**Background**

Survey and inspection crews carry scanners, cameras and other instruments to sites that they reach by car. They need an industrial hexacopter drone that travels in pieces, goes together on the spot, and flies long enough to cover a site.

**Goals**

- Carry 10 kg of payload.
- Hover for 80 minutes without payload, and for at least 30 minutes with all of it.
- Weigh no more than 18.2 kg ready to fly, without payload.
- Break down and go together by hand, without tools. No piece may be longer than 750 mm.
- Let the crew replace a damaged rotor or motor in the field, also without tools.
- Leave a space 250 mm wide and 380 mm high under the payload mounts when it stands on the ground.
- Let the crew change payloads by hand.

**Constraints**

- The circle swept by the rotors is at most 2.7 m across.
- The supply is 44.4 V nominal. Payloads plug into M12 A-coded sockets with five contacts (IEC 61076-2-101) and draw up to 3 A.
- The failure of one battery must not bring the aircraft down. With one rotor stopped, it must still have the lift to land with its payload.
- It survives a touchdown at 1 m/s with full payload.
- It works outdoors at -20 to 60 °C, to IP54.
- The yearly volume is 300 aircraft.
- The maker is a metalworking and plastics shop with hand assembly. It cannot lay up composites, though it can buy in standard sections.

**Design reasoning**

## What the air and the ground ask

I size for 30.9 kg: 20.9 kg ready to fly, as the pieces add up below, and 10 kg of payload. That is 303 N, or 50.5 N a rotor.

- **Hover power.** Six 790 mm discs cover 2.94 m². Ideal power is 303^1.5 / √(2 × 1.225 × 2.94) = 1,970 W. At an assumed overall efficiency of 0.61, the packs give 3,220 W, or 73 A.
- **Energy.** At the target of 18.2 kg, the same sum gives about 1,450 W unladen; 80 minutes of that take 1,930 Wh. Two packs of 22 Ah at 44.4 V hold 1,954 Wh.
- **Touchdown.** 30.9 kg at 1 m/s brings 15.5 J. If legs, skids and foam give about 13 mm, the peak is 2 × 15.5 / 0.013 = 2.4 kN, or 1.2 kN a leg.

## Main choices

| Question | Options | Choice |
|---|---|---|
| Rotor size | 877 mm fills the 2.7 m circle. Torque grows with diameter at equal thrust, so hover would take 2.0 of the motor's 2.1 N m | 790 mm on an 825 mm radius: 2.44 m swept, 35 mm between discs |
| Arms | Fixed arms break the 750 mm limit. Hinged arms flex their cables, and a damaged one is slow to change | Plug-in arms, 655 mm long with their pods |
| Arm lock | A threaded ring takes several turns and can be left half tight unseen | Cam lever with a catch |
| Batteries | One 44 Ah pack is a single point of failure | Two packs, each fused and wired to feed loaded hover |
| Body | Flat plates and spacers need side walls against the rain that carry no load | Closed shell with six stubs |

## Rotor drive, from torque to bearing

In loaded hover at 2,400 rpm (251 rad/s), with 84 % for motor and controller, each rotor needs 3,220 × 0.84 / 6 / 251 = 1.8 N m. The 8012 outrunner gives 2.1 N m rated and 3.4 peak, directly and without a reducer. Peak thrust is then 50.5 × 3.4 / 1.8 = 95 N.

If one rotor stops, the opposite one idles and four carry 76 N each. That takes 2.7 N m: above the rating and below the peak, so it serves for a landing only.

Two 6901 bearings, of about 2.9 kN dynamic rating, carry the hollow 12 mm shaft. A circlip takes the thrust and a wave spring the play.

A blade of 0.07 kg, with its centre of mass near 180 mm, pulls 0.07 × 0.18 × 251² = 0.8 kN. Its 10 × 8 mm bush spreads that to 10 MPa. At peak thrust these become 1.5 kN and 19 MPa. Each blade turns on a 6 mm shoulder screw held by two hub plates, and folds back along the arm.

## An arm that cannot be half fitted

Peak thrust acts 563 mm outboard of the socket's mouth: 95 × 0.563 = 53 N m. The 40 × 38 mm carbon tube has a section modulus of 1,165 mm³, so it sees 46 MPa.

A 37.9 mm plug enters a 38 mm socket by 48 mm. A key pin in a slit sets the motor upright. The lever draws a collar shut over the slit socket, and its tooth drops into a groove in the plug. Unless the arm is home, the tooth keeps the lever off its catch. The signal pins meet last, so an arm that is not home does not answer. Arms of the two rotor hands have different connector codes.

## Body and legs without composite lay-up

The body is two A356 castings with 1.7 mm walls in general, welded round the seam. Beside a weld the alloy is soft, so the welded body goes out for T6 hardening before it is drilled and tapped. Two bars across the hatch close the opening against the moments of the side arms and legs.

The legs splay by 17.5° and plug in with a ball lock pin each. With skids that slide freely, 1.2 kN acts 151 mm beside the point where the strut leaves its ferrule: 181 N m on 614 mm³, or 295 MPa in the 25 × 22 mm carbon tube. The 20 × 18 mm skid sees about 335 MPa beside its fitting (600 N × 151 mm / 270 mm³). I estimate 130 MPa at the root of the body's stub, against a yield of 185.

## Packs and payload under the floor

A sheet cage hangs under the body. The packs slide in from behind onto floating blade connectors, and one latch with an index plunger holds both. Ideal diodes keep either pack from charging the other. Each has a 150 A fuse, above the 73 A of loaded hover.

Three slotted rails lie under the cage. A payload's foot slides in up to a rubber buffer, and a ball lock pin closes the rail. A fourth, short rail hangs on four rubber dampers under the nose for a camera gimbal.

## Pieces, materials and processes

| Pieces | Material | Process | What it asks of the shape |
|---|---|---|---|
| Upper and lower shell | A356 | Investment casting | Draft, even walls, bosses for threads |
| Pod, clamp cap, pod cap, T-fitting | A380 | Die casting | Draft, cored thick spots |
| Arm plug and socket, leg ferrule | 7075-T6 | Turning | Round sections |
| Hub plates, clamp lever | 7075-T6 | Milling | Few set-ups, cutter radii |
| Arm collar | 6061-T6 | Milling | The same |
| Bell, stator carrier, leg socket, stub band | 6061-T6 | Turning | Concentric seats that two chuckings can reach |
| Canopy, nose, tail | ASA | Injection moulding | 1.8 to 2 mm walls |
| Blades | PA6-GF30 | Injection moulding | Gate at the root, so fibres run lengthwise |
| Pack cases | PC-ABS V0 | Injection moulding | Flanges for welding |
| Cage, front wall, small plates | 5052-H32 | Laser and bend | One sheet each |
| Posts, hatch struts | 6061-T6 | Sawn bar | Holes only; threads in the posts |
| Rails, gimbal shoe | 6063-T6 | Extrusion | One profile, cut to three lengths |
| Pack guide, deck | Acetal, phenolic laminate | Routing | Flat stock |
| Rotor shaft and spacer | Stainless 303 | Turning | Round, parted off |
| Lever catch | 301 spring steel | Laser cutting | A flat leaf |
| Skid sleeves, canopy gasket | Foam | Compression moulding | No undercuts |
| Circuit boards | FR4 | Etching and reflow | Flat outlines, room for screws |
| Thermal pads | Silicone | Die cutting | A flat disc with holes |

I buy carbon tubes, wound stators, magnet rings, bearings, cells, connectors, flight controller, radio, satellite receiver and antennas.

## Wires and boards

The power board stands on posts of the body's floor and feeds each arm through its own 40 A fuse and a 14 AWG pair inside the tube. Each arm socket has its own throttle line; CAN carries telemetry. The motor controllers sit in the pods, each on a finned cap that is its own heat sink. Two M12 sockets in the floor serve the payloads, on a CAN bus apart from the aircraft's.

## Assembly and service

1. Weld and harden the body, check its hardness, then drill and paint it. Bond in bands and arm sockets.
2. Fit nose, tail, antennas, gimbal mount and cage.
3. Fit power board, then the deck with its avionics, then the hatch bars.
4. Plug in the legs. Build motors and arms, and plug them in.
5. Test without propellers. Then fit canopy, propellers and packs.

In the field, arms, legs, packs and payloads come off by hand. The legs are fitted with the packs out, when the aircraft weighs 12 kg. An arm's leads are soldered and sealed in, so the whole arm is the spare part.

## Check against the brief

| Target | Verdict |
|---|---|
| Payload 10 kg | Met by calculation: 1.8 of 2.1 N m rated in hover; the motor's heat in air at 60 °C is still to be worked out |
| 18.2 kg ready to fly | **Missed:** about 20.9 kg (arms 4.2, rotors and blades 2.3, body 4.8, legs 0.4, packs 8.9, levers and pins 0.3) |
| 80 min unladen | **Missed:** 1,450 W × (20.9 / 18.2)^1.5 = 1,780 W, so about 66 min to empty packs |
| 30 min loaded | To be tested: 1,954 / 3,220 gives 36 min to empty packs |
| Circle 2.7 m | Met: 2.44 m |
| By hand, no piece over 750 mm | Met: the longest is the arm, 655 mm with its blades folded |
| Rotor or motor replaced without tools | Met: the whole arm is changed |
| Space 250 × 380 mm | Met: 438 mm under the rails; the antennas hang lower, but outside that width |
| Payloads changed by hand | Met: lock pins and plugs |
| M12 sockets, 44.4 V, 3 A | Met: two, rated 60 V and 4 A; full packs give 50.4 V |
| One battery lost | Met for the fuse: 73 A against 150 A. Not shown for the cells: their maker must rate one pack for 73 A, down to -20 °C |
| One rotor lost | Lift met by calculation: 2.7 of 3.4 N m peak. With alternate hands, the four working rotors cannot hold both level and heading, so the flight controller needs a landing mode that lets the heading go; control to be tested with it |
| Touchdown at 1 m/s | To be tested; skid, strut and the payload rails' webs are the places to watch. First I need the tubes' bending strength from their maker, and a sum for one leg landing before the other |
| IP54, -20 to 60 °C | To be tested |
| 300 a year, no composite lay-up | Lay-up met: the carbon is bought as tube. Volume not shown: tool costs and assembly hours for 300 are to be worked out |

The mass is my main trade-off: cast aluminium and moulded nylon suit this shop, and together with the heavy packs they cost a quarter of an hour in the air. Before release, 2.7 kg must come off the packs and castings at the same energy, with either pack able to feed loaded hover and the stubs no weaker. That meets the mass target; at 18.2 kg, 1,954 / 1,450 gives 81 min to empty packs, only a minute over the target and on an assumed efficiency, so the unladen hover must still be timed. The model still has the heavier packs and castings, without this saving. The castings weigh 2.6 kg in all, so most of it must come from the cells: with 0.5 kg off the castings, the two cell stacks must fall from 8.4 to 6.2 kg, or from 234 to 317 Wh/kg. Still to be worked out are a cell that does this and gives 73 A from one pack at -20 °C, and where the castings can lose their share. The body also depends on the outside hardening, so I have each one's hardness checked before it is drilled.

design.py (build123d, millimetres) builds the pieces and their assembly, and ends with product, the parts list, where each made piece names the folder of its shop programs. Its other words: bodies: what moves as one, the first standing still; joins: how the copies of a body hold; joints: a tree, each at 0 in the pose drawn; stops: copies that meet at the end of a range; cables: drawn only; order: each copy with the way it comes from, and how far; show: about six seconds of the product at work; limbs: a latch, tab or flap that bends as part of its piece; carries: the load of its use; yearly: how many are made in a year; spec: the ratings, loads, sizes and flows of such a product; drives: what moves each axis; tools: tool points with their payload; balances: it walks, flies, swims or balances; tolerances: datums, sizes and fits that matter, by piece. Part 1 of 5:

FILE: design.py
"""Industrial hexacopter: 1,650 mm wheelbase, six plug-in arms, two plug-in legs, two packs, 10 kg of payload."""

import math
from functools import cache

from build123d import *


# ---- Layout. The nose points to -y. An arm's frame has x along its tube; a motor's frame stands on the tube's axis.
WHEELBASE = 1650
ARM_ANGLES = [0, 60, 120, 180, 240, 300]
SPIN = [-1, 1, -1, 1, -1, 1]  # 1: anticlockwise from above
LEVER_SIDE = [1, 1, 1, -1, -1, -1]  # the side to which each clamp lever's tail points
DIHEDRAL = 5
ARM_Z = 572.5  # where the arms' axes meet
BLADE_Z = 56.1  # propeller plane over the tube's axis
MOTOR_S = (WHEELBASE / 2 + BLADE_Z * math.sin(math.radians(DIHEDRAL))) / math.cos(math.radians(DIHEDRAL))
DRAFT = 1.5
PIN_DRAFT = 0.6
CORNER_R, ROOT_R = 1, 0.5  # inside corners of the mouldings: between walls, and at the roots of low ribs and flanges
EDGE_BREAK, BRUSHED_EDGE = 0.3, 0.2
GLUE = 0.1  # bond line
CLEAR = {3: 3.4, 4: 4.5}
TAP_DRILL = {2.5: 2.05, 3: 2.5, 4: 3.3, 5: 4.2}
PILOT = 2.4  # for 2.9 tapping screws
RIVET_HOLE = {3.2: 3.3, 4: 4.2}
BOSS, THREAD, DRILLED = {2.5: 5.6, 3: 6.2, 4: 8}, {2.5: 5.8, 3: 7.2, 4: 8.5}, {2.5: 7, 3: 8.4, 4: 10}  # the body's bosses and their blind threads
BOSS_DEPTH = {d: depth + 2 for d, depth in DRILLED.items()}

# ---- Body: a monocoque with six stubs, of two thin castings whose seam is welded and dressed flush
BODY_PLAN = [(66.5, 186, 12), (129, 97, 25)]  # a quarter of the plan: x, y, corner radius
BULKHEAD_Y = BODY_PLAN[0][1]
FLOOR_Z, PARTING_Z, RIM_Z = 550, 594, 622
RIM_NOTCH = [(97, 0), (122, 13), (172, 0)]  # the canopy's edge rises over the corner stubs: y, rise
BODY_WALL, BODY_DRAFT, FLOOR_RADIUS, SHOULDER_RADIUS = 1.7, 2.5, 8, 2.5
SOCKET_BOND = 0.2  # round sockets and bands; a 60 degree jig holds the seats on six mandrels for welding, and the sockets while they cure
STUB_END = 244
STUB_BAND = (49.4, 46.8, 10)  # outside, bore, width: it hoops the stub where the arm bears on it
LEG_STUB_WALL, LEG_RIB = 2.4, (143, 579)  # the stubs that carry the legs: their lower wall, and a cross rib at x, up to z
# Stub sections: distance from the centre, half width, height over and under the parting, corner radius
CORNER_STUB = [(150, 43, 25, 41, 12), (175, 36, 24.5, 37.5, 13), (200, 29, 23, 30.5, 16), (225, 24.8, 22.8, 26.2, 21), (250, 24, 24.4, 23.8, 23)]
SIDE_STUB = [(112, 38, 23, 41, 9), (145, 34, 22.8, 38, 10), (180, 31, 22.6, 32, 12), (215, 26.2, 22.6, 27.2, 19), (250, 24, 24.4, 23.8, 23)]
STUB_ROOM_END = (238, 18, 18, 19, 17)  # the stub's room dies away into the socket's seat
HATCH = [(46, -152), (94, -85), (94, 85), (52, 143)]  # half of the opening under the canopy
RIB, RIB_HEIGHT = 1.6, 5
HATCH_LIP = 8  # it stiffens the opening's edge
STRUT_BAR, STRUT_X, STRUT_Y = (188, 10, 5), 89, 41  # two bars across the hatch take the side arms' and the legs' moments
KNEE, KNEE_Y, KNEE_END = (2.4, 16), 24, 170  # ribs lead those moments from the stubs' tops into the deck: thickness, depth at the side wall
LOCATOR, LOCATOR_PLAY, LOCATORS = (3.6, 2, 5), 0.2, (72, 45)  # eight ribs rise into the upper shell and set it for welding: depth, width, rise; y on the sides, x on the bulkheads
DECK_POSTS = [(-76, -42), (76, -42), (-76, 42), (76, 42), (0, -128), (0, 134)]
CAGE_BOLTS = [(x, y) for x in (-112, 112) for y in (-72, 72)]
POST_PAD = (44, 2, 60)  # the floor is thicker where the cage's rear post hangs on it: diameter of the top, height, slope of the rim
PANEL_SCREW_X, PANEL_SEAT = 28, (182, 186.5)
BULKHEAD_PORT, LAMP_LEAD, SENSOR_LEAD = 10, (2.8, -1), (0, 1.5)  # the leads' places in the port
COAX_PORT, COAX_Y, COAX_Z, COAX_SEAL_T = 6.5, 62, 568, 1.6  # an MCX plug passes
GROMMET_HOLE, GROMMET_Y, GROMMET_LEAD, GROMMET_DATA = 25, -116, 4.5, 7  # a ring terminal passes; the leads lie fore and aft of its centre, the data cable outboard
PAYLOAD_PORTS, PAYLOAD_PORT_HOLE = [(28, -128), (-28, -128)], 16.2  # M12 A sockets, IEC 61076-2-101, for the gimbal and for the load in the rails

# ---- Canopy: facets through three points each, on the +x side
CANOPY_WALL, CANOPY_RADIUS = 1.8, 7
CANOPY_FACETS = [
    [(124.5, -96, 622), (124.5, 96, 622), (122, 0, 672)],  # skirt, side
    [(40, -216, 622), (124.5, -96, 622), (80, -154, 672)],  # skirt, front corner
    [(40, 216, 622), (124.5, 96, 622), (80, 154, 672)],  # skirt, rear corner
    [(0, -216, 622), (40, -216, 622), (0, -213, 672)],  # skirt, nose
    [(0, 208, 622), (40, 208, 622), (0, 205, 672)],  # skirt, tail
    [(124.5, -96, 629), (124.5, 96, 629), (81, 0, 668)],  # flank
    [(76, -108, 665), (103, -122, 641), (40, -216, 629)],  # cheek
    [(82, 111, 672), (106, 122, 642), (44, 206, 642)],  # haunch
    [(0, -216, 629), (40, -216, 629), (0, -104, 665)],  # bonnet
    [(0, -120, 660), (40, -120, 660), (0, -76, 666)],  # brow
    [(0, -76, 666), (40, -76, 666), (0, 118, 672)],  # ridges
    [(0, 118, 672), (40, 118, 672), (0, 208, 642)],  # tail slope
]
ROOF_TROUGH = [[(0, -90, 662), (40, -90, 662), (0, 120, 665)], [(51, -90, 662), (60, 120, 665), (68, 120, 672)]]  # floor and bank
CANOPY_SCREWS = [*[(x, y) for x in (-105, 105) for y in (-84, 0, 84)], (-62, -156), (62, -156), (0, 156)]
CANOPY_PAD = 5  # the three end screws stand on pads
CANOPY_SEAT, CANOPY_HOLE, CANOPY_COUNTERBORE = 3, 3.3, 5.3
VENT_AT, VENT_D = (0, -6), 8
SOUND_HOLES, SOUND_HOLE_D = [(-38, -189), (0, -189), (38, -189)], 2.6
BONNET_SEAM, SEAM_GROOVE = [(34, -203), (52, -181), (68, -185)], (0.8, 0.4)  # half of the fine line round the nose; its width and depth
CANOPY_GAP = 1.5  # rain runs out under the canopy's edge
GASKET_T, GASKET_GAP, GASKET_EDGES, SEAL_RIB = 3.5, 2.4, (0.5, 6.3), 1.3  # a rib presses the foam round the hatch, inside the screws

# ---- Nose and tail panels: y, half width, lower edge; at the bulkhead and at the tip
NOSE = [(-186.5, 59, 574), (-214, 39, 579)]
TAIL = [(186.5, 59, 574), (206.5, 44.5, 579)]
PANEL_WALL, PANEL_TOP = 2, 621.6
CAMERA_Z, CAMERA_LENS = 598, 14
NOSE_SLOT = (44, 4, 615)  # width, height, z
SCOOP, SCOOP_Y = [(40, 617), (62, 617), (62, 586), (52, 586)], -198
LAMP_AT, LAMP_D = (45.5, 611), 5
RANGER_Y, RANGER_EYES, RANGER_EYE_D = 195.5, 7, 8

# ---- Arm coupling, along the arm from the centre
SOCKET_START, SOCKET_FLOOR, SOCKET_END = 198, 208, 270
SOCKET_OD, SOCKET_BORE, SOCKET_THROAT, FLANGE_D, FLANGE_T = 42, 38, 31, 48, 5
SOCKET_BOLT_S, SOCKET_BOLT_SEAT = 203, 25
KEY_D, KEY_HOLE, KEY_S, KEY_SLOT, SIDE_SLIT, SLIT_START = 4, 3.98, 253.5, 4.25, 3.2, 251  # the key is in its slit 11 before the contacts meet
KEY_LENGTH, KEY_FLARE = 8, (1.5, 4)  # the slit's mouth: wider each side, over a length
SET_SCREW_ANGLE, SET_SCREW_HOLE = 45, 3.2  # it keeps the open collar on the socket
COLLAR_S, COLLAR_W, COLLAR_OD, COLLAR_GAP, LUG = 259.5, 20, 48, 5.5, (36.5, 9)
WINDOW_D = 9.5  # the lever's tooth drops through it
PLUG_D, PLUG_LENGTH, PLUG_BORE, PLUG_FLANGE = 37.9, 48, 33, (46, 6)
PLUG_THROAT, THROAT_START, CONNECTOR_LENGTH = 29, 249.5, 15  # the connector stops on the throat's shoulder
PLUG_BOND, PLUG_BOND_BORE = 40, 35.8
GROOVE_D, LATCH_GROOVE = 32, 5.8  # unless the arm is home the tooth keeps the lever's nose 6 over its catch
SEAL_S, SEAL_GROOVE, SEAL_GROOVE_D = 228, 2, 40.4  # the O-ring stays in the socket, behind its slits, and is greased with silicone
CAM_R, CAM_THROW, CAM_PAST_CENTRE = 7, 1, 20
SADDLE_D, SADDLE_T, SADDLE_R = 11, 1.2, 12.5  # a coved steel washer, bonded on the lug under the cam: diameter, thickness in the middle, radius of the cove
CAM_SHUT = Vector(0, -CAM_THROW).rotate(Axis.Z, -CAM_PAST_CENTRE)  # the cam's centre, from the pivot
LEVER_PIVOT = (-29.5, LUG[1] + SADDLE_T + SADDLE_R - math.sqrt((SADDLE_R - CAM_R) ** 2 - CAM_SHUT.X**2) - CAM_SHUT.Y)
LEVER_W, LEVER_T, LEVER_TIP, LEVER_NOSE = 12, 4, (31, 20), 4.2
GRIP_FLUTES, GRIP_FLUTE = (0.12, 0.29, 0.46, 0.63, 0.8), (2, 0.6)  # along the tail's back; radius and depth
CATCH_ANGLE, CATCH_R, CATCH_PAD, CATCH_SCREWS = -15, 27, 8, (-4.5, 4.5)  # the pad on the collar's side: direction, distance, length; its screws along the arm
CATCH_T, CATCH_LENGTH, CATCH_W, CATCH_WINDOW, CATCH_OPEN = 0.46, 38, (16, 11), (25.3, 29.8, 5.8), 5  # a leaf snaps over the lever's nose; its window: from, to, width
BARREL_D, BARREL_L, BARREL_SLOT = 8, 10, 1.5
TOOTH, FORK, FORK_CUT = 5, 4.5, (25, 17, 200)  # the fork's floor: radius, distance and direction from the pivot
LEVER_OPEN = 192
BOLT_CHANNEL = (7.1, 0.8)  # it keeps the draw bolt from turning
TUBE_OD, TUBE_ID = 40, 38
TUBE_START = SOCKET_END + PLUG_FLANGE[1]

# ---- Pod, in the motor's frame
POD_R, POD_BOTTOM, POD_TOP, POD_WALL, POD_DECK = 44, -18, 8, 1.6, 2
CLAMP_GAP, CLAMP_WALL, CLAMP_START, TUBE_END = 1, 2, -96, -47
CLAMP_SCREWS = [(x, y) for x in (-90, -79) for y in (-25, 25)]
CLAMP_LUG, CLAMP_SLOTS, CLAMP_RIVET_X = (8.5, 6.5, 8), (-80, -62), -71  # lug: diameter, top, underside
POD_FEET, POD_FOOT_D = [(-47, -24), (-47, 24)], 13
MOTOR_SEAT_Z, MOTOR_SEAT_R, MOTOR_PILOT, MOTOR_BOLTS = 11.5, 24.5, 27, 37
MOTOR_SEAT_T = 2.5
LEAD_PORT, LEAD_PORT_Z, PHASE_PORT, PHASE_PORT_X, ARM_SEAL_T = 12, -8, 9, 34, 4
POD_LEADS, PHASE_LEADS = [(2.1, -7.8), (-2.1, -7.8), (0, -4)], [(35.2, -2.6), (36, 0), (35.2, 2.6)]  # where the leads pass these ports
ESC_SCREWS = [(x, y) for x in (-17, 17) for y in (-30.5, 30.5)]
ESC_R, ESC_NOTCH, BOARD_T, PAD_T, PAD_GAP = 40, (33, 12), 1.6, 1, 0.8
ESC_BOSS, ESC_STANDOFF = (POD_TOP - POD_DECK - 0.8, 13.5), 15  # underside and top of the pod's bosses; stainless standoffs keep the motor's heat from the board
ESC_Z = ESC_BOSS[0] - ESC_STANDOFF - BOARD_T  # the board lies on its pad on the cap, parts up
CAP_BOTTOM, CAP_FACE, CAP_GAP, CAP_T, CAP_SEAT, CAP_GATE = -20, -18.2, 0.7, 1.5, 3.4, 0.6  # air parts the cap's rim from the pod; the gate's flat lies under the neck
CAP_BOSS = 6.6  # four of them carry the board and locate its pad
CAP_LIP = 40.45  # it presses an 80 x 2 O-ring into the pod's bore
CAP_FINS, CAP_FIN_PITCH, CAP_FIN_T, CAP_FIN_END = 7, 8, 1, (30, -23)  # the cap is the controller's own heat sink; the fins' tips: radius and z

# ---- Motor: an 8012 outrunner of 36 slots and 42 poles
BELL_R, BELL_BOTTOM, BELL_TOP, BELL_WALL, BELL_ROOF = 44, 9, 41, 1, 1.5
BELL_BOSS_R, BELL_BOSS_TOP, PROP_BOLTS, PROP_PILOT = 16, 45.5, 23, 15
STATOR_D, STATOR_Z, STATOR_T, SLOTS = 80, 21, 12, 36
YOKE_RADII, COIL_RADII, COIL_RISE = (26, 29), (29.5, 38.3), 3.5
RING_Z, RING_T, MAGNET_T, AIR_GAP, POLES = 20, 14, 1.5, 0.3, 42
SHAFT_D, SHAFT_BORE, SHAFT_HEAD, SHAFT_END = 12, 8, 3, 11
JOURNAL_D, BELL_HOLE, SHAFT_PRESS = 11.98, 12.1, 0.04  # the journal slides through the bell and the bearings
BEARING_OD, BEARING_W, BEARING_Z, BEARING_SEAT = 24, 6, (14, 30), 24.02  # Bearing 6901: 12 x 24 x 6; retaining compound holds its rings, and cures under the preload
CARRIER_R, CARRIER_T, CARRIER_BORE, CARRIER_POCKET = 24.5, 6, 21.5, (14, 24.4)  # its rim fills the stator's bore and leads the heat to the pod; heat-sink compound seals its seat
PRELOAD_GAP = 0.8  # a wave washer over the upper bearing; the thrust goes through the circlip
SHIM_T, CIRCLIP_GROOVE = 0.3, (11.5, 1.1)  # DIN 471 12 x 1

# ---- Propeller
PROP_R, PIVOT_R, PIVOT_D = 395, 47, 6
PIVOT_SEAT, PIVOT_LENGTH = (6.02, 2), 16  # the sunk shoulder carries the blade's pull
PIVOT_SPRING, SPRING_GROOVE = (15, 13.4, 1.6), (19.55, 13.2, 1.1)  # a wave spring in a groove under the root gives the friction
SPRING_BITE = 0.1
BUSH_D = 10  # a bush lines the root's eye
HUB_END_D, HUB_WAIST, HUB_CENTRE_D = 26, 14, 32
EYE_BOSS_D, EYE_T = 16, 6  # a boss as high as the bush stands on both faces of the eye, under the washers
LOWER_T, LOWER_BOSS, UPPER_T, WASHER_T, ROOT_T = 5, (14, 4), 3.3, 1, 8
HUB_RIB, HUB_BELLY = (78, 8, 3.7), (56, 9, 3.6)  # length, width, height
HUB_SCALLOP = (34, 10, 7)  # length, the width that it leaves, radius: the hub's screws pass the upper plate
PILLAR_X, PILLAR, PILLAR_THREAD, PILLAR_DRILL = 21, (8, 3.2, 7), 7, 8.5  # two pillars bolt the plates together
LOWER_TOP = BELL_BOSS_TOP + LOWER_T
UPPER_Z = BLADE_Z + ROOT_T / 2 + WASHER_T
BLADE_FOLD = 130
# Blade sections: radius, leading and trailing edge, thickness, pitch angle, camber in per cent
BLADE = [(53, 11.5, -11.5, 5.8, 0, 0), (66, 13.5, -13.5, 6, 3, 0), (90, 15.5, -19.5, 6, 15, 1.5), (112, 18.5, -26.5, 5.6, 18.5, 2.7), (135, 22, -33, 4.9, 18, 3.5), (162, 25.5, -37.5, 4.4, 16, 4),
         (190, 27, -39, 4.2, 14, 4), (220, 26, -37.5, 3.9, 12.5, 4), (250, 23.5, -34, 3.5, 11, 4), (285, 20.5, -29, 3, 9.5, 3.8), (320, 17, -24, 2.6, 8.5, 3.5), (358, 13.5, -18, 2.1, 7.7, 3.2),
         (PROP_R, 10, -12, 1.6, 7, 3)]
TRAILING_EDGE = 0.8

# ---- Legs. A leg's frame stands on its pad under the side stub, with -z down the strut.
LEG_TOP, LEG_SPLAY = (172, 558), 17.5
STRUT_OD, STRUT_ID, SKID_OD, SKID_ID, SKID_LENGTH = 25, 22, 20, 18, 476
SLEEVE_D, SLEEVE_LENGTH, SLEEVE_END, SLEEVE_HOLE = 30, 96, 3, 11
LEG_LENGTH = (LEG_TOP[1] - SLEEVE_D / 2) / math.cos(math.radians(LEG_SPLAY))
LEG_PAD_R, LEG_PAD_T, LEG_PAD_POCKET, LEG_BOLTS = 26, 6, 26, 40  # the pad itself is tapped
LEG_FLANGE, LEG_SOCKET_D, LEG_SOCKET_LENGTH = (50, 4), 29.6, 36
LEG_PIN_D, LEG_PIN_GRIP, LEG_PIN_HOLE, LEG_PIN_Z = 5, 30, 5.1, -24
FERRULE_D, FERRULE_END, FERRULE_FLOOR, FERRULE_BORE = 28, -68, -39, 21
TEE_LENGTH, TEE_HEIGHT, TEE_WALL, TEE_FLOOR = 78, 48, 1.8, 12

# ---- Cage
SHEET, BEND_R, CAGE_T, CAGE_BEND_R = 1.52, 2, 2.28, 2.5
CAGE_X, CAGE_Y, CAGE_Z, CAGE_FLANGE = 137.8, (-96, 128), 455, 34
FRONT_Y, FRONT_RETURN, FRONT_TOP = -100, 20, 548
FRONT_RIVETS = [(-88, 470), (-88, 536)]
SIDE_WINDOWS = [[(-76, 466), (-50, 466), (-44, 520), (-76, 520)], [(-32, 468), (52, 468), (10, 516)], [(-34, 484), (-2, 520), (-31, 520)],
                [(54, 484), (51, 520), (22, 520)], [(70, 466), (116, 466), (116, 520), (64, 520)]]
SIDE_SLOTS, SIDE_SLOT = [-56, -10, 36, 82], (38, 7, 536)  # length, height, z
FLOOR_WINDOW, FLOOR_WINDOWS_Y = (36, 38), (-29, 29, 93)  # between each pack's runners
POST, POST_Y = (24, 8), (-88.5, 120.6)
WALL_TIES, WALL_SPACER = (484, 512), (8, 4.3, 6)  # two screws tie the front wall to its post
GUIDE_Z, GUIDE_LIP, GUIDE_SCREW_X = (516, 522.2, 524.6), 3.2, 7  # underside, lip and top of the guide between the packs
GUIDE_CHANNEL = (165, 15)  # it lightens the guide from below
LATCH_X, LATCH_Z, LATCH_T, LATCH_SHIM, LATCH_HOLE = 6.5, 497, 4.76, 0.5, 5.2
LATCH_OUTLINE = [(-38.5, -5), (-6, -20), (6, -20), (25.5, -5), (25.5, 5), (2, 8.5), (-12, 8.5), (-38.5, 5)]  # from the pivot, y downward
LATCH_OPEN, INDEX_R, INDEX_HOLE = 90, 13, 4.2  # an index plunger locks it shut and open
LATCH_STOP, LATCH_STOP_D, LATCH_STOP_HOLE = (8, 145), 3, 2.98  # radius and direction of the pin that ends its turn
PLUNGER_D, PLUNGER_THREAD, PLUNGER_PIN, PLUNGER_TRAVEL, PLUNGER_HEX, PLUNGER_KNOB = 8, 15, 4, 4, (10, 5), (18, 17)
RAIL_X, RAIL_Y, RAIL_HOLES = (-77.5, 0, 77.5), (-96, 70), (-58, 0, 58)
RAIL_STOP = 15  # tabs of the front wall cover the rails' ends
STOP_Y, STOP_PIN, STOP_BUFFER = -78, (5, 60), (8, 55)  # a spring pin in a rubber tube crosses each rail, and stops the foot: diameters and lengths
RAIL_RELIEF = 9  # for the head of the front post's screw
RAIL_W, RAIL_H, RAIL_WEB, RAIL_WALL, RAIL_LIP = 58, 17, 2, 1.4, 7
RAIL_LEDGE = (4, 5.4, 6.6)  # reach, top and underside: the foot runs under it, clear of rivets and nuts
RAIL_PIN_Z, RAIL_PIN_EDGE, RAIL_PIN_GRIP = -11, 6, 60  # a ball lock pin crosses each open end
CENTRE_RAIL_END = 92  # its pin draws out behind the outer rails
AERIAL_Y, AERIAL_AT, AERIAL_PLATE, AERIAL_RIVETS = -14, (147, 26), (115, 157, 36), (124, 26)  # the middle of each pair, and places from there
AERIAL_DROP, AERIAL_LENGTH, AERIAL_TILT, AERIAL_SWING = 16, 162, 39, 44
MAST_X, MAST_Z, MAST_D, MAST_H, MAST_EARS = 174, 618, 30, 44, 19
SHOE_Y, SHOE_HOLES, SHOE_DROP = -187, [(x, y) for x in (-16, 16) for y in (-16, 16)], 12  # the shoe hangs on spacers, amid the dampers; a foot slides in under their nuts
CRADLE_POSTS, CRADLE_DROP, CRADLE_T, CRADLE_WINDOW = [(x, y) for x in (-58, 58) for y in (-162, -138)], 20, 2.66, 66
CRADLE = [(38, -228), (56, -212), (66, -170), (66, -131), (50, -131), (42, -144)]  # half of the fixed ring under the dampers
DAMPERS, DAMPER_H, DAMPER_STUD = [(x, SHOE_Y + y) for x in (-42, 42) for y in (-30, 30)], 10, 8
GIMBAL_PLATE, GIMBAL_PLATE_T = (98, 74), 2.28  # it rests on the dampers and cannot pass the cradle's window

# ---- Packs
PACK_X, PACK_W, PACK_Y, PACK_RIM = 73.7, 115, (-96, 125), 61.3
PACK_SEAM, PACK_TOP, PACK_WALL, PACK_RUNNER = 520, 545, 1.8, 2.5
PACK_BOTTOM = CAGE_Z + CAGE_T + PACK_RUNNER
HANDLE, HANDLE_RIM = (76, 34, 3), (2.4, 20, 8)  # width, reach, thickness; its rim: thickness, height at root and tip
CELLS, CELL_FOAM, CELL_FOAM_X = (108, 200, 74), (44, 180, 9), 27  # foam over the pouches leaves them a tenth to swell
PACK_RIB, PACK_VENT, PACK_KEY, PACK_KEY_LEAD = (50, 547.3), (14, -86.5), (30, 10, 536), (3, 539)  # ribs under the cage's flange: x, z; power key: size, z; its hole: diameter, z
PACK_PORT, PLUG_FLANGES, PLUG_FACE, PLUG_SEAL_T = (46, 16), (54, 24), 1.2, 1  # the plug's neck; its flanges, one on the case and one in sealant behind it
PROTECTION_BOARD = (88, 6, 68)  # with its barrier toward the pouches; the plug is soldered into it
SOCKET_FLANGE, SOCKET_SHELL, SOCKET_FLOAT, PACK_PORT_SCREWS = (80, 28, 6), (50, 22, 25), 1.25, 35  # the socket floats each way on two shoulder screws
FLOAT_SCREW, FACE_GASKET_T = (4, 1.7, 3, 4.5, 10, 1.4), 4.8  # shoulder, thread and head, each as diameter and length; foam as it is bought, pressed by a third with the pack against its latch
PACK_BLADES, PACK_DATA, PACK_GUIDE_PINS = (-13.5, -9.5, -5.5, 5.5, 9.5, 13.5), (-2.5, 2.5), (-19.5, 19.5)
TONGUE, TONGUE_X = (1.2, 190, 0.9), 58  # it sets the lid on the tub for welding

# ---- Avionics
POWER_BOARD, POWER_BOARD_Z = (130, 130), 564
POWER_BOARD_SCREWS = [*[(x, y) for x in (-59, 59) for y in (-30, 30)], (-20.5, -59.5), (20.5, -59.5)]  # the last two stand among the screw terminals
DECK, DECK_Z, DECK_T = [(46, -135), (82, -82), (82, 82), (44, 140)], 598, 2
DECK_TOP = DECK_Z + DECK_T
DECK_PORTS = [(-40, -34), (40, -34), (-46, 42), (46, 42), (44, 14), (0, 52)]
MAIN_BOARD, MAIN_BOARD_Y, STANDOFF = (100, 70), -84, 8
MAIN_BOARD_SCREWS = [(x, y) for x in (-45, 45) for y in (-30, 30)]
AUTOPILOT, AUTOPILOT_FEET, AUTOPILOT_LIFT = (46, 64, 22), [(x, y) for x in (-16, 16) for y in (-24, 24)], 8
RADIO, RADIO_Y, RADIO_SCREWS = (76, 56, 18), 92, [(x, y) for x in (-32, 32) for y in (-22, 22)]
DECK_WINDOWS = [(64, 40, MAIN_BOARD_Y), (48, 30, RADIO_Y)]  # they lighten the deck under the main board and the radio: width, length, y
RECEIVER, RECEIVER_X, RECEIVER_SOCKET = (32, 46, 12), -56, (-12, 7)  # its socket: y, height

# ---- Wires: 16 mm2 (silicone); 14, 16 (PTFE) and 18 AWG; screened cables of four and of three cores; a twin of 30 AWG; RG316; four cores of 20 AWG
PACK_WIRE, ARM_WIRE, PHASE_WIRE, FEED_WIRE, BUS_WIRE, RANGER_WIRE, THIN_WIRE, COAX, PAYLOAD_WIRE = 8, 3.4, 2.2, 2.3, 2.6, 1.6, 1.2, 2.5, 4
CORE = 1  # a single wire of 26 AWG

# ---- Terminals, in each board's frame: x, y, and the way that a socket faces (degrees)
ESC_SUPPLY, ESC_PHASES, ESC_BUS = [(-32, 7), (-32, -7)], [(28, y) for y in (-13, 0, 13)], (-24, -21)
ARM_OUTLETS = [(65, 0, 0), (47, 65, 90), (-47, 65, 90), (-65, 0, 180), (-47, -65, 270), (47, -65, 270)]
ARM_BUSES = [(65, 16, 0), (32, 65, 90), (-32, 65, 90), (-65, 16, 180), (-32, -65, 270), (32, -65, 270)]
PACK_INLETS = [(29, -46), (7.5, -57), (-29, -46), (-7.5, -57)]  # plus and minus of each pack
TERMINAL, RING_PALM, RING_BARREL, RING_REACH = (13, 13, 8), (12, 2, 6.4), (7.5, 5.5, 11), 24  # an M6 screw terminal; its ring's palm: width, thickness, hole; barrel: outside, bore, length
TERMINAL_ROWS, TERMINAL_PITCH, TERMINAL_HOLE = 5, 2.54, 1.6
PACK_BUSES, PAYLOAD_OUTLETS, THROTTLE_LINK, PAYLOAD_LINK = [(65, -53, 0), (-65, -53, 180)], [(65, -17, 0), (-65, -17, 180)], (42, 16), (42, 27)
PAYLOAD_PEG = 4.6  # a payload outlet's locating hole, from the board's edge
XT30, XT60 = (10.2, 5.2, 5, 2.7), (15.5, 8.2, 7.2, 4.2)  # plugs: width, height, spacing of the leads, their height over the board
AVIONICS_OUTLET, POWER_LINK = (42, -34), (-42, -34)
MAIN_SOCKETS = {"supply": (50, 6, 0), "link": (-50, 6, 180), "receiver": (-30, 35, 90), "power A": (-13, 35, 90), "bus": (0, 35, 90), "power B": (13, 35, 90), "radio": (30, 35, 90),
                "camera": (0, -35, 270), "left lamp": (-14, -35, 270), "right lamp": (14, -35, 270)}


# ---- Shapes that many pieces use


def tan(degrees):
    return math.tan(math.radians(degrees))


def polar(radius, degrees):
    return radius * math.cos(math.radians(degrees)), radius * math.sin(math.radians(degrees))


def bolt_circle(diameter):
    return [polar(diameter / 2, angle) for angle in (45, 135, 225, 315)]


def both_sides(half):
    """An outline from its +x half, which runs toward +y."""
    return [*half, *[(-x, y) for x, y in reversed(half)]]


def rounded_outline(corners, radius):
    with BuildSketch() as outline:
        with BuildLine():
            FilletPolyline(*corners, radius=radius, close=True)
        make_face()
    return outline.sketch


def post(diameter, z0, z1, draft=PIN_DRAFT):
    """A boss or core pin of that diameter at its free end z1, widening toward its root z0."""
    length = abs(z1 - z0)
    return Solid.make_cone(diameter / 2 + length * tan(draft), diameter / 2, length, Plane((0, 0, z0), z_dir=(0, 0, z1 - z0)))


def boss(d, z0, z1):
    """Of the body, for a thread of that size."""
    return post(BOSS[d], z0, z1)


def pilot_hole(z0, z1):
    """A moulded hole for a tapping screw, from its mouth z0."""
    return post(PILOT - 2 * abs(z1 - z0) * tan(0.5), z0, z1, 0.5)


def rod(diameter, start, end):
    way = Vector(end) - Vector(start)
    return Solid.make_cylinder(diameter / 2, way.length, Plane(start, z_dir=way))


def drafted(outline, z0, z1, draft=DRAFT):
    """The outline at z0, drawn in by the draft toward z1."""
    with BuildPart() as block:
        with BuildSketch(Plane.XY.offset(z0)):
            add(outline)
        extrude(amount=z1 - z0, taper=draft)
    return block.part


def rectangle(width, height, radius=0, at=(0, 0)):
    with BuildSketch() as outline:
        with Locations(at):
            RectangleRounded(width, height, radius) if radius else Rectangle(width, height)
    return outline.sketch


def turned(section):
    """A round piece from its half section, as (radius, z) corners."""
    with BuildPart() as piece:
        with BuildSketch(Plane.XZ):
            Polygon(*section, align=None)
        revolve(axis=Axis.Z)
    return piece.part


def ring(outside, inside, z0, z1):
    return turned([(inside / 2, z0), (outside / 2, z0), (outside / 2, z1), (inside / 2, z1)])


def tapped_hole(d, thread, drill):
    """A blind one, from z = 0 downward."""
    r = TAP_DRILL[d] / 2
    return turned([(0, 0), (d / 2, 0), (d / 2, -thread), (r, -thread), (r, -drill), (0, -drill - r / tan(59))])


def blended(outline, radius):
    """The outline with its inside corners rounded for the cutter."""
    with BuildSketch() as result:
        add(outline)
        face = result.faces()[0]
        hollow = [v for v in face.outer_wire().vertices() if sum(face.is_inside(v.center() + Vector(*polar(0.2, a))) for a in range(5, 360, 10)) > 19]
        fillet(hollow, radius)
    return result.sketch


ARMS = [Rot(0, 0, angle) * Pos(0, 0, ARM_Z) * Rot(0, -DIHEDRAL, 0) for angle in ARM_ANGLES]
MOTORS = [arm * Pos(MOTOR_S, 0, 0) for arm in ARMS]
LEGS = [Rot(0, 0, angle) * Pos(LEG_TOP[0], 0, LEG_TOP[1]) * Rot(0, -LEG_SPLAY, 0) for angle in (0, 180)]
ALONG = Plane.YZ.location  # lays a turned piece's axis along x, and its y upward
OVER = Rot(180, 0, 0)


# ---- Body


def body_plan(inset=0.0):
    (end_x, end_y, end_r), (side_x, side_y, side_r) = BODY_PLAN
    with BuildSketch() as plan:
        Polygon(*both_sides([(end_x, -end_y), (side_x, -side_y), (side_x, side_y), (end_x, end_y)]), align=None)
        fillet([v for v in plan.vertices() if abs(v.X) > end_x + 1], side_r)
        fillet([v for v in plan.vertices() if abs(v.Y) > end_y - 1], end_r)
        if inset:
            offset(amount=-inset)
    return plan.sketch


def under_rim(drop=0.0):
    """All that lies under the canopy's edge, lowered by drop."""
    line = [(y, RIM_Z + rise - drop) for y, rise in [*RIM_NOTCH, (320, 0)]]
    with BuildPart() as under:
        with BuildSketch(Plane.YZ):
            Polygon(*both_sides([(320, 500), *reversed(line)]), align=None)
        extrude(amount=320, both=True)
    return under.part


def stub(rows, side, inset=0.0):
    """The upper (1) or lower (-1) half of a stub along +x; with inset, its room, which reaches past the parting."""
    rows = [(r, w - inset, (up if side > 0 else down) - inset, corner - inset) for r, w, up, down, corner in rows]
    if inset:
        r, w, up, down, corner = STUB_ROOM_END
        rows[-1] = (r, w, up if side > 0 else down, corner)
    with BuildPart() as half:
        for r, w, h, corner in rows:
            base, shoulder = -side * bool(inset), w - h * tan(BODY_DRAFT)
            with BuildSketch(Plane.YZ.offset(r).shift_origin((r, 0, PARTING_Z))) as section:
                Polygon(*both_sides([(w, base), (shoulder, side * h)][::side]), align=None)
                fillet([v for v in section.vertices() if abs(v.Y) > 2], min(corner, h - 0.5, shoulder - 0.3))
        loft()
    return half.part


def stubs(side, inset=0.0):
    halves = {True: stub(SIDE_STUB, side, LEG_STUB_WALL if inset and side < 0 else inset), False: stub(CORNER_STUB, side, inset)}
    return [Rot(0, 0, angle) * halves[angle % 180 == 0] for angle in ARM_ANGLES]


def band_seat():
    """It leaves the round nose that a stub's band is bonded on, in the arm's frame."""
    r, start = STUB_BAND[1] / 2 - SOCKET_BOND, STUB_END - STUB_BAND[2] - 0.2
    return ALONG * turned([(r, start), (r + 6, start - 6), (r + 12, start - 6), (r + 12, STUB_END + 15), (r, STUB_END + 15)])


def saddle(side):
    """The rib that carries the inner end of an arm socket."""
    root = PARTING_Z + side * 40
    return drafted(rectangle(BODY_WALL + 0.6, 80, at=(SOCKET_BOLT_S, 0)), root, PARTING_Z - side * 2, PIN_DRAFT)


def stub_end(side):
    """It leaves the face that an arm socket's flange bears on, in the arm's frame."""
    with BuildPart() as end:
        with BuildSketch(Plane.YZ.offset(STUB_END)):
            Polygon(*both_sides([(27, -27), (30, 27)]), align=None)
        extrude(amount=12)
        if side < 0:
            with BuildSketch(Plane.XZ):
                Polygon((STUB_END + 8, -28), (STUB_END + 20, -28), (STUB_END + 20, 20), align=None)
            extrude(amount=32, both=True, mode=Mode.SUBTRACT)
    return end.part


def socket_seat(side):
    """The bonded seat of an arm socket, in the arm's frame."""
    r = SOCKET_OD / 2 + SOCKET_BOND
    with BuildPart() as seat:
        with BuildSketch(Plane.YZ.offset(SOCKET_START - 1)):
            Circle(r)
            if side < 0:
                Polygon(*both_sides([polar(r, -BODY_DRAFT), (r + 25 * tan(BODY_DRAFT), 24)]), align=None)
        extrude(amount=STUB_END - SOCKET_START + 2)
        if side < 0:
            add(stub_end(side))
    return seat.part


def bulkhead_rods(diameter, spots, y0, y1):
    return [rod(diameter, (x, end * y0, PARTING_Z), (x, end * y1, PARTING_Z)) for end in (-1, 1) for x in spots]


def bulkhead_holes(side):
    """For the panels' screws and leads; the cores that form them end in leaning faces."""
    holes = bulkhead_rods(3.2, (-PANEL_SCREW_X, PANEL_SCREW_X), 178, BULKHEAD_Y + 4) + bulkhead_rods(BULKHEAD_PORT, [0], 178, BULKHEAD_Y + 4)
    with BuildPart() as cores:
        add(drafted(rectangle(100, 2 * BULKHEAD_Y + 5), PARTING_Z - 6 * side, PARTING_Z + 6 * side, 5))
        add(Compound(holes), mode=Mode.INTERSECT)
    return cores.solids()


def panel_seats():
    """Flat seats on the bulkheads for the panels' bosses."""
    return bulkhead_rods(7, (-PANEL_SCREW_X, PANEL_SCREW_X), BULKHEAD_Y - 1, PANEL_SEAT[1])


def screw_ribs(side):
    """Ribs inside the bulkheads, on which the panels' screws bear."""
    spots = [(x, end * (PANEL_SEAT[0] + 2)) for x in (-PANEL_SCREW_X, PANEL_SCREW_X) for end in (-1, 1)]
    return [drafted(rectangle(7.6, 4, at=spot), PARTING_Z - 2 * side, PARTING_Z + 44 * side, -0.5) for spot in spots]


def locators():
    (depth, width, rise), (side_y, end_x) = LOCATOR, LOCATORS
    inset = BODY_WALL + LOCATOR_PLAY + depth / 2
    spots = [Pos(side * (BODY_PLAN[1][0] - inset), y) for side in (-1, 1) for y in (-side_y, side_y)]
    spots += [Pos(x, end * (BULKHEAD_Y - inset)) * Rot(0, 0, 90) for end in (-1, 1) for x in (-end_x, end_x)]
    rib = drafted(rectangle(depth + 2, width), PARTING_Z, FLOOR_Z, -0.3)
    tab = drafted(rectangle(depth, width), PARTING_Z, PARTING_Z + rise, 4)
    return [spot * rib for spot in spots], [spot * tab for spot in spots]


@cache
def lower_shell_outside():
    with BuildPart() as outside:
        add(drafted(body_plan(), PARTING_Z, FLOOR_Z, BODY_DRAFT))
        fillet(outside.edges().group_by(Axis.Z)[0], FLOOR_RADIUS)
        add(stubs(-1))
        add([arm * band_seat() for arm in ARMS], mode=Mode.SUBTRACT)
        with Locations(*LEGS):  # pads for the leg sockets
            add(post(2 * LEG_PAD_R, 13, 0, 20))
            add(post(2 * LEG_PAD_R, -8, 0, 20), mode=Mode.SUBTRACT)
        add(panel_seats())
        split(bisect_by=Plane.XY.offset(PARTING_Z), keep=Keep.BOTTOM)
        with Locations(*[arm * Pos(SOCKET_BOLT_S, 0, 0) for arm in ARMS]):
            add(post(8.2, -34, -SOCKET_BOLT_SEAT, 7), mode=Mode.SUBTRACT)
        with Locations(*[(0, y) for y in POST_Y]):
            add(post(CLEAR[4], FLOOR_Z - 1, FLOOR_Z + 5), mode=Mode.SUBTRACT)
        with Locations((-PACK_X, GROMMET_Y), (PACK_X, GROMMET_Y)):
            add(post(GROMMET_HOLE, FLOOR_Z - 1, FLOOR_Z + 4), mode=Mode.SUBTRACT)
        with Locations(*PAYLOAD_PORTS):
            add(post(PAYLOAD_PORT_HOLE, FLOOR_Z - 1, FLOOR_Z + 4), mode=Mode.SUBTRACT)
        with Locations(*DECK_POSTS):  # these tops stand over the parting
            add(boss(3, PARTING_Z - 1, DECK_Z))
        add(locators()[1])
    return outside.part


@cache
def lower_shell_room():
    floor = FLOOR_Z + BODY_WALL
    with BuildPart() as room:
        add(drafted(body_plan(BODY_WALL), PARTING_Z + 1, floor, BODY_DRAFT))
        fillet(room.edges().group_by(Axis.Z)[0], FLOOR_RADIUS - BODY_WALL)
        add(stubs(-1, BODY_WALL))
        with Locations(*LEGS):
            add(post(2 * LEG_PAD_R - 1, 14, LEG_PAD_T, 20))
            add(post(2 * LEG_PAD_R - 1, -3, LEG_PAD_T, 20), mode=Mode.SUBTRACT)
            add(post(LEG_PAD_POCKET, LEG_PAD_T + 1, LEG_STUB_WALL, 25))
        with Locations(*[Rot(0, 0, angle) for angle in ARM_ANGLES]):
            add(saddle(-1), mode=Mode.SUBTRACT)
        with Locations(*[arm * Pos(SOCKET_BOLT_S, 0, 0) for arm in ARMS]):
            add(post(10, -32, -18, 7), mode=Mode.SUBTRACT)
        for angle in ARM_ANGLES:  # a rib to each stub
            with Locations(Rot(0, 0, angle)):
                reach = LEG_RIB[0] if angle % 180 == 0 else 120
                add(drafted(rectangle(reach, RIB, at=(reach / 2, 0)), floor - 1, floor + RIB_HEIGHT, 1), mode=Mode.SUBTRACT)
        add([drafted(rectangle(BODY_WALL + 0.6, 80, at=(x, 0)), FLOOR_Z, LEG_RIB[1], PIN_DRAFT) for x in (-LEG_RIB[0], LEG_RIB[0])], mode=Mode.SUBTRACT)
        add([*screw_ribs(-1), *locators()[0], *locators()[1]], mode=Mode.SUBTRACT)
        with Locations((0, POST_Y[1])):
            add(post(POST_PAD[0], floor - 1, floor + POST_PAD[1], POST_PAD[2]), mode=Mode.SUBTRACT)
        for spots, d, top in ((CAGE_BOLTS + CRADLE_POSTS, 4, FLOOR_Z + BOSS_DEPTH[4]), (DECK_POSTS, 3, DECK_Z), (POWER_BOARD_SCREWS, 3, POWER_BOARD_Z)):
            with Locations(*spots):
                add(boss(d, floor - 1, top), mode=Mode.SUBTRACT)
        with Locations(*ARMS):
            add(socket_seat(-1))
        add(bulkhead_holes(-1))
    return room.part


def lower_shell_holes():
    """Drilled through the casting: mouth, direction, diameter, depth."""
    holes = [(arm * Pos(SOCKET_BOLT_S, 0, -SOCKET_BOLT_SEAT), CLEAR[4], 7) for arm in ARMS]
    holes += [(Pos(side * BODY_PLAN[1][0], y, COAX_Z) * Rot(0, -side * 90, 0), COAX_PORT, 6) for side in (-1, 1) for y in (-COAX_Y, COAX_Y)]
    return [(place.position, Plane(place).z_dir, d, depth) for place, d, depth in holes]


def blind(place, d):
    return place, d, THREAD[d], DRILLED[d]


def lower_shell_threads():
    """Tapped along -z of each place: place, size, depths of thread and drill."""
    threads = [blind(Pos(x, y, FLOOR_Z) * OVER, 4) for x, y in CAGE_BOLTS + CRADLE_POSTS]
    threads += [blind(Pos(x, y, z), 3) for spots, z in ((DECK_POSTS, DECK_Z), (POWER_BOARD_SCREWS, POWER_BOARD_Z)) for x, y in spots]
    return threads + [(leg * Pos(x, y, 0) * OVER, 4, LEG_PAD_T + 1.5, LEG_PAD_T + 2.6) for leg in LEGS for x, y in bolt_circle(LEG_BOLTS)]


def make_lower_shell():
    with BuildPart() as shell:
        add(lower_shell_outside())
        add(lower_shell_room(), mode=Mode.SUBTRACT)
        add([rod(d, at - way, at + way * depth) for at, way, d, depth in lower_shell_holes()], mode=Mode.SUBTRACT)
        add([place * tapped_hole(*sizes) for place, *sizes in lower_shell_threads()], mode=Mode.SUBTRACT)
    return shell.part


def hatch_outline(grow=0.0):
    with BuildSketch() as outline:
        add(rounded_outline(both_sides(HATCH), 15))
        if grow:
            offset(amount=grow)
    return outline.sketch


def canopy_pad_z(x, y):
    """Where a canopy boss stands on the body."""
    return RIM_Z - CANOPY_GAP + (CANOPY_PAD + 2 if abs(y) > RIM_NOTCH[0][0] else 0)


MAST_SCREWS = [(x, y) for x in (MAST_X, -MAST_X) for y in (-MAST_EARS, MAST_EARS)]
STRUT_SCREWS, STRUT_Z = [(x, y) for y in (-STRUT_Y, STRUT_Y) for x in (-STRUT_X, STRUT_X)], RIM_Z - CANOPY_GAP


def strut_ledges():
    """The struts' ends lie on them, inside the gasket."""
    return [drafted(rectangle(BOSS[4] + 4, BOSS[4] + 0.4, 4, at=(x + math.copysign(1.8, x), y)), STRUT_Z, STRUT_Z - BOSS_DEPTH[4], PIN_DRAFT) for x, y in STRUT_SCREWS]


def knees():
    (thickness, depth), start = KNEE, HATCH[1][0] + 1
    with BuildPart() as ribs:
        for y, end in ((KNEE_Y, KNEE_END), (STRUT_Y, BODY_PLAN[1][0] + 20)):
            with BuildSketch(Plane.XZ.offset(y - thickness / 2), Plane.XZ.offset(-y - thickness / 2)):
                Polygon((start, RIM_Z), (start, STRUT_Z - HATCH_LIP + 0.5), (BODY_PLAN[1][0], STRUT_Z - depth), (end, STRUT_Z - 4), (end, RIM_Z), align=None)
            extrude(amount=thickness)
        mirror(about=Plane.YZ)
    return ribs.solids()


@cache
def upper_shell_outside():
    with BuildPart() as outside:
        add(drafted(body_plan(SHOULDER_RADIUS), PARTING_Z, RIM_Z + 20, DRAFT))
        add(under_rim(CANOPY_GAP + SHOULDER_RADIUS), mode=Mode.INTERSECT)
        offset(amount=SHOULDER_RADIUS, kind=Kind.ARC)
        split(bisect_by=Plane.XY.offset(PARTING_Z), keep=Keep.TOP)
        add(stubs(1))
        with Locations(*ARMS):
            add(stub_end(1), mode=Mode.SUBTRACT)
        add([arm * band_seat() for arm in ARMS], mode=Mode.SUBTRACT)
        add(panel_seats())
        with Locations((-MAST_X, 0), (MAST_X, 0)):
            add(drafted(rectangle(MAST_D + 3, 2 * MAST_EARS + 11, 14), MAST_Z - 6, MAST_Z, 8))
            add(post(COAX_PORT, MAST_Z + 1, MAST_Z - 6), mode=Mode.SUBTRACT)
        split(bisect_by=Plane.XY.offset(PARTING_Z), keep=Keep.TOP)
        add(drafted(hatch_outline(), RIM_Z + 15, RIM_Z - 12, 0.5), mode=Mode.SUBTRACT)
        add(strut_ledges())
        for x, y in CANOPY_SCREWS:
            if canopy_pad_z(x, y) > RIM_Z:
                add(Pos(x, y) * post(8, RIM_Z - 2.5, canopy_pad_z(x, y), 3))
    return outside.part


def hatch_lip():
    with BuildPart() as lip:
        add(drafted(hatch_outline(BODY_WALL), RIM_Z + 15, RIM_Z - 12, 0.5))
        add(drafted(hatch_outline(-3), RIM_Z + 16, RIM_Z - 13, 0.5), mode=Mode.SUBTRACT)
        add(under_rim(CANOPY_GAP + HATCH_LIP), mode=Mode.SUBTRACT)
    return lip.part


@cache
def upper_shell_room():
    with BuildPart() as room:
        add(drafted(body_plan(BODY_WALL), PARTING_Z - 1, RIM_Z + 20, DRAFT))
        add(under_rim(CANOPY_GAP + BODY_WALL), mode=Mode.INTERSECT)
        add(hatch_lip(), mode=Mode.SUBTRACT)
        add(stubs(1, BODY_WALL))
        with Locations(*[Rot(0, 0, angle) for angle in ARM_ANGLES]):
            add(saddle(1), mode=Mode.SUBTRACT)
        add([*screw_ribs(1), *strut_ledges(), *knees()], mode=Mode.SUBTRACT)
        with Locations(*MAST_SCREWS):
            add(boss(3, MAST_Z, MAST_Z - BOSS_DEPTH[3]), mode=Mode.SUBTRACT)
        for x, y in CANOPY_SCREWS:
            add(Pos(x, y) * boss(2.5, RIM_Z + 10, canopy_pad_z(x, y) - BOSS_DEPTH[2.5]), mode=Mode.SUBTRACT)
        with Locations(*ARMS):
            add(socket_seat(1))
        add(bulkhead_holes(1))
    return room.part

def upper_shell_threads():
    threads = [blind(Pos(x, y, canopy_pad_z(x, y)), 2.5) for x, y in CANOPY_SCREWS]
    return threads + [blind(Pos(x, y, z), d) for spots, z, d in ((MAST_SCREWS, MAST_Z, 3), (STRUT_SCREWS, STRUT_Z, 4)) for x, y in spots]


def make_upper_shell():
    with BuildPart() as shell:
        add(upper_shell_outside())
        add(upper_shell_room(), mode=Mode.SUBTRACT)
        add([place * tapped_hole(*sizes) for place, *sizes in upper_shell_threads()], mode=Mode.SUBTRACT)
    return shell.part


def make_hatch_strut():
    with BuildPart() as bar:
        Box(*STRUT_BAR, align=(Align.CENTER, Align.CENTER, Align.MIN))
        with Locations((-STRUT_X, 0), (STRUT_X, 0)):
            Cylinder(CLEAR[4] / 2, 3 * STRUT_BAR[2], mode=Mode.SUBTRACT)
    return bar.part


BAND_START = STUB_END - STUB_BAND[2]
BAND_INSIDE = [(STUB_BAND[1] / 2 + 0.4, BAND_START), (STUB_BAND[1] / 2, BAND_START + 0.4), (STUB_BAND[1] / 2, STUB_END)]


def make_stub_band():
    return turned([*BAND_INSIDE, (STUB_BAND[0] / 2, STUB_END), (STUB_BAND[0] / 2, BAND_START)])


def make_canopy_gasket():
    with BuildPart() as gasket:
        with BuildSketch(Plane.XY.offset(RIM_Z - 5)):
            add(hatch_outline(GASKET_EDGES[1]))
            add(hatch_outline(GASKET_EDGES[0]), mode=Mode.SUBTRACT)
        extrude(amount=25)
        add(under_rim(CANOPY_GAP - GASKET_T), mode=Mode.INTERSECT)
        add(under_rim(CANOPY_GAP), mode=Mode.SUBTRACT)
    return gasket.part


def make_port_seal(port, length, leads):
    """Sealant in a round port, round its leads (x, y, diameter)."""
    with BuildPart() as seal:
        with BuildSketch():
            Circle(port / 2)
            for x, y, d in leads:
                with Locations((x, y)):
                    Circle(d / 2, mode=Mode.SUBTRACT)
        extrude(amount=length)
    return seal.part


# ---- Canopy, nose and tail


def faceted(facets, inside, radius, grow):
    """The solid behind the facets and their mirror images, with round edges, grown all round."""
    planes = []
    for corners in facets:
        for hand in (1, -1):
            a, b, c = (Vector(hand * x, y, z) for x, y, z in corners)
            normal = (b - a).cross(c - a).normalized()
            if hand > 0 or abs(normal.X) > 1e-6:
                planes.append(Plane(a, z_dir=normal if normal.dot(a - Vector(inside)) > 0 else -normal))
    with BuildPart() as solid:
        with Locations(inside):
            Box(300, 520, 120)
        for plane in planes:
            split(bisect_by=plane.offset(-radius), keep=Keep.BOTTOM)
        offset(amount=radius + grow, kind=Kind.ARC)
    return solid.part


def canopy_dome(inset):
    return faceted(CANOPY_FACETS, (0, 0, RIM_Z + 10), CANOPY_RADIUS, -inset)


def roof_trough(inset):
    return faceted(ROOF_TROUGH, (0, 0, RIM_Z + 80), CANOPY_RADIUS, inset)


def canopy_skin(inset=0.0):
    with BuildPart() as skin:
        add(canopy_dome(inset))
        add(roof_trough(inset), mode=Mode.SUBTRACT)
    return skin.part


def bonnet_seam():
    width, depth = SEAM_GROOVE
    with BuildPart() as groove:
        with BuildSketch(Plane.XY.offset(RIM_Z + 3)):
            with BuildLine():
                FilletPolyline(*[(-x, y) for x, y in reversed(BONNET_SEAM)], *BONNET_SEAM, radius=6)
                offset(amount=width / 2)
            make_face()
        extrude(amount=25)
        add(canopy_skin(depth), mode=Mode.SUBTRACT)
    return groove.part


@cache
def canopy_outside():
    with BuildPart() as outside:
        add(canopy_skin())
        add(bonnet_seam(), mode=Mode.SUBTRACT)
        for x, y in CANOPY_SCREWS:
            seat = canopy_pad_z(x, y) + CANOPY_SEAT
            with Locations((x, y)):
                add(post(CANOPY_COUNTERBORE, seat + 45, seat), mode=Mode.SUBTRACT)
                add(post(CANOPY_HOLE, seat, seat - CANOPY_SEAT - 1), mode=Mode.SUBTRACT)
        with Locations(*SOUND_HOLES):
            add(post(SOUND_HOLE_D, RIM_Z + 25, RIM_Z + 8), mode=Mode.SUBTRACT)
    return outside.part


def seal_rib():
    middle = sum(GASKET_EDGES) / 2
    with BuildPart() as rib:
        add(drafted(hatch_outline(middle + SEAL_RIB / 2), RIM_Z, RIM_Z + 55, -0.5))
        add(drafted(hatch_outline(middle - SEAL_RIB / 2), RIM_Z, RIM_Z + 55, 0.5), mode=Mode.SUBTRACT)
        add(under_rim(CANOPY_GAP - GASKET_GAP), mode=Mode.SUBTRACT)
    return rib.part


@cache
def canopy_room():
    with BuildPart() as room:
        add(canopy_dome(CANOPY_WALL))
        add(roof_trough(CANOPY_WALL), mode=Mode.SUBTRACT)
        fillet(room.edges(Select.NEW), 2 * CORNER_R)
        add(under_rim())
        add(seal_rib(), mode=Mode.SUBTRACT)
        fillet(room.edges(Select.NEW), CORNER_R)
        add([Pos(x, y) * post(CANOPY_COUNTERBORE + 2.8, RIM_Z + 45, canopy_pad_z(x, y)) for x, y in CANOPY_SCREWS], mode=Mode.SUBTRACT)
        fillet(room.edges(Select.NEW), CORNER_R)
    return room.part


def make_canopy():
    with BuildPart() as canopy:
        add(canopy_outside())
        add(canopy_room(), mode=Mode.SUBTRACT)
        add(rod(VENT_D, (*VENT_AT, RIM_Z), (*VENT_AT, RIM_Z + 60)), mode=Mode.SUBTRACT)
    return canopy.part


def end_cup(rows, inset=0.0):
    """The skin of the nose or tail, from the bulkhead to its tip; with inset, its room, open at the top and the back."""
    (y0, w0, z0), (y1, w1, z1) = rows
    way = math.copysign(1, y1 - y0)
    with BuildPart() as cup:
        for y, top in ((y0 - way * bool(inset), PANEL_TOP), (y1 - way * inset, PANEL_TOP - 0.5)):
            share = (y - y0) / (y1 - y0)
            w, z = w0 + (w1 - w0) * share - 1.25 * inset, z0 + (z1 - z0) * share + inset
            with BuildSketch(Plane.XZ.offset(-y)) as section:
                Polygon(*both_sides([(w - 2, z), (w, top + 2 * inset)]), align=None)
                fillet(section.vertices().group_by(Axis.Y)[0], 6 - inset)
        loft(ruled=True)
    return cup.part


def along_y(solid, x=0.0, z=0.0):
    """Lays a solid that was built along z along y, its x and y becoming x and z."""
    return Pos(x, 0, z) * Plane.XZ.location * solid


def scoops(grow=0.0):
    with BuildSketch() as mouth:
        add(rounded_outline(SCOOP, 2))
        if grow:
            offset(amount=grow)
    with BuildPart() as pocket:
        add(drafted(mouth.sketch, -SCOOP_Y - grow, -SCOOP_Y + 18, -2))
        fillet(pocket.edges().group_by(Axis.Z)[0], ROOT_R)
    scoop = along_y(pocket.part)
    return [scoop, scoop.mirror(Plane.YZ)]


def panel_room(rows):
    (y0, *_), (y1, *_) = rows
    with BuildPart() as room:
        add(end_cup(rows, PANEL_WALL))
        fillet(room.faces().sort_by(Axis.Y)[-1 if y1 > 0 else 0].edges().sort_by(Axis.Z)[:-1], CORNER_R)
        for x in (-PANEL_SCREW_X, PANEL_SCREW_X):
            add(along_y(post(6, -y1, -y0), x, PARTING_Z), mode=Mode.SUBTRACT)
            fillet(room.edges(Select.NEW), ROOT_R)
            add(along_y(pilot_hole(-y0 * 0.99, -y1 + math.copysign(4, y1)), x, PARTING_Z))
    return room.part


@cache
def nose_outside():
    tip = -NOSE[1][0]
    with BuildPart() as outside:
        add(end_cup(NOSE))
        add(scoops(), mode=Mode.SUBTRACT)
        add(along_y(post(CAMERA_LENS + 0.3, tip + 1, tip - 3), 0, CAMERA_Z), mode=Mode.SUBTRACT)
        add(along_y(drafted(rectangle(*NOSE_SLOT[:2], 1.5), tip + 1, tip - 0.6, 5), 0, NOSE_SLOT[2]), mode=Mode.SUBTRACT)
        for x in (-LAMP_AT[0], LAMP_AT[0]):
            add(along_y(post(LAMP_D + 0.1, -SCOOP_Y + 1, -SCOOP_Y - 3), x, LAMP_AT[1]), mode=Mode.SUBTRACT)
    return outside.part


@cache
def nose_room():
    with BuildPart() as room:
        add(panel_room(NOSE))
        add(scoops(PANEL_WALL), mode=Mode.SUBTRACT)
        fillet(room.edges(Select.NEW), CORNER_R)
    return room.part


def make_nose_panel():
    with BuildPart() as nose:
        add(nose_outside())
        add(nose_room(), mode=Mode.SUBTRACT)
    return nose.part


def tail_outside():
    with BuildPart() as outside:
        add(end_cup(TAIL))
        add(along_y(post(LAMP_D + 0.1, -TAIL[1][0] - 1, -TAIL[1][0] + 3), 0, LAMP_AT[1]), mode=Mode.SUBTRACT)  # status lamp
    return outside.part


def make_tail_panel():
    with BuildPart() as tail:
        add(tail_outside())
        add(panel_room(TAIL), mode=Mode.SUBTRACT)
        add([rod(RANGER_EYE_D, (x, RANGER_Y, TAIL[0][2] - 2), (x, RANGER_Y, TAIL[0][2] + 8)) for x in (-RANGER_EYES, RANGER_EYES)], mode=Mode.SUBTRACT)
    return tail.part


# ---- Arm coupling. Socket and plug are built along z, with y upward.

SOCKET_OUTSIDE = [(SOCKET_OD / 2 - 0.5, SOCKET_END), (SOCKET_OD / 2, SOCKET_END - 0.5), (SOCKET_OD / 2, STUB_END + FLANGE_T), (FLANGE_D / 2 - 0.8, STUB_END + FLANGE_T),
                  (FLANGE_D / 2, STUB_END + FLANGE_T - 0.8), (FLANGE_D / 2, STUB_END), (SOCKET_OD / 2, STUB_END), (SOCKET_OD / 2, SOCKET_START + 0.5), (SOCKET_OD / 2 - 0.5, SOCKET_START)]
SOCKET_INSIDE = [(SOCKET_BORE / 2 + 0.5, SOCKET_END), (SOCKET_BORE / 2, SOCKET_END - 1), (SOCKET_BORE / 2, SOCKET_FLOOR), (SOCKET_THROAT / 2, SOCKET_FLOOR), (SOCKET_THROAT / 2, SOCKET_START)]


def make_arm_socket():
    with BuildPart() as socket:
        add(turned([*SOCKET_OUTSIDE, *reversed(SOCKET_INSIDE)]))
        add(ring(SEAL_GROOVE_D, SOCKET_BORE - 2, SEAL_S - SEAL_GROOVE / 2, SEAL_S + SEAL_GROOVE / 2), mode=Mode.SUBTRACT)
        with BuildSketch(Plane.XZ):
            Polygon(*both_sides([(KEY_SLOT / 2, SOCKET_END - KEY_FLARE[1]), (KEY_SLOT / 2 + KEY_FLARE[0], SOCKET_END)]), align=None)
        extrude(amount=SOCKET_OD, mode=Mode.SUBTRACT)
        for plane, width, both in ((Plane.XZ, KEY_SLOT, False), (Plane.YZ, SIDE_SLIT, True)):  # three slits let the collar close it; the lowest keys the plug
            with BuildSketch(plane):
                with Locations((0, SLIT_START + 15)):
                    SlotOverall(30, width, rotation=90)
            extrude(amount=SOCKET_OD, both=both, mode=Mode.SUBTRACT)
        add([rod(SET_SCREW_HOLE, (0, 0, COLLAR_S), (*polar(SOCKET_OD, angle), COLLAR_S)) for angle in (SET_SCREW_ANGLE, 180 - SET_SCREW_ANGLE)], mode=Mode.SUBTRACT)
        add(rod(WINDOW_D, (0, 0, COLLAR_S), (0, SOCKET_OD, COLLAR_S)), mode=Mode.SUBTRACT)
        add(rod(4, (0, 0, SOCKET_BOLT_S), (0, -SOCKET_OD, SOCKET_BOLT_S)), mode=Mode.SUBTRACT)
    return socket.part


PLUG_TIP, PLUG_BACK, PLUG_BOND_R = SOCKET_END - PLUG_LENGTH, TUBE_START + PLUG_BOND, TUBE_ID / 2 - GLUE
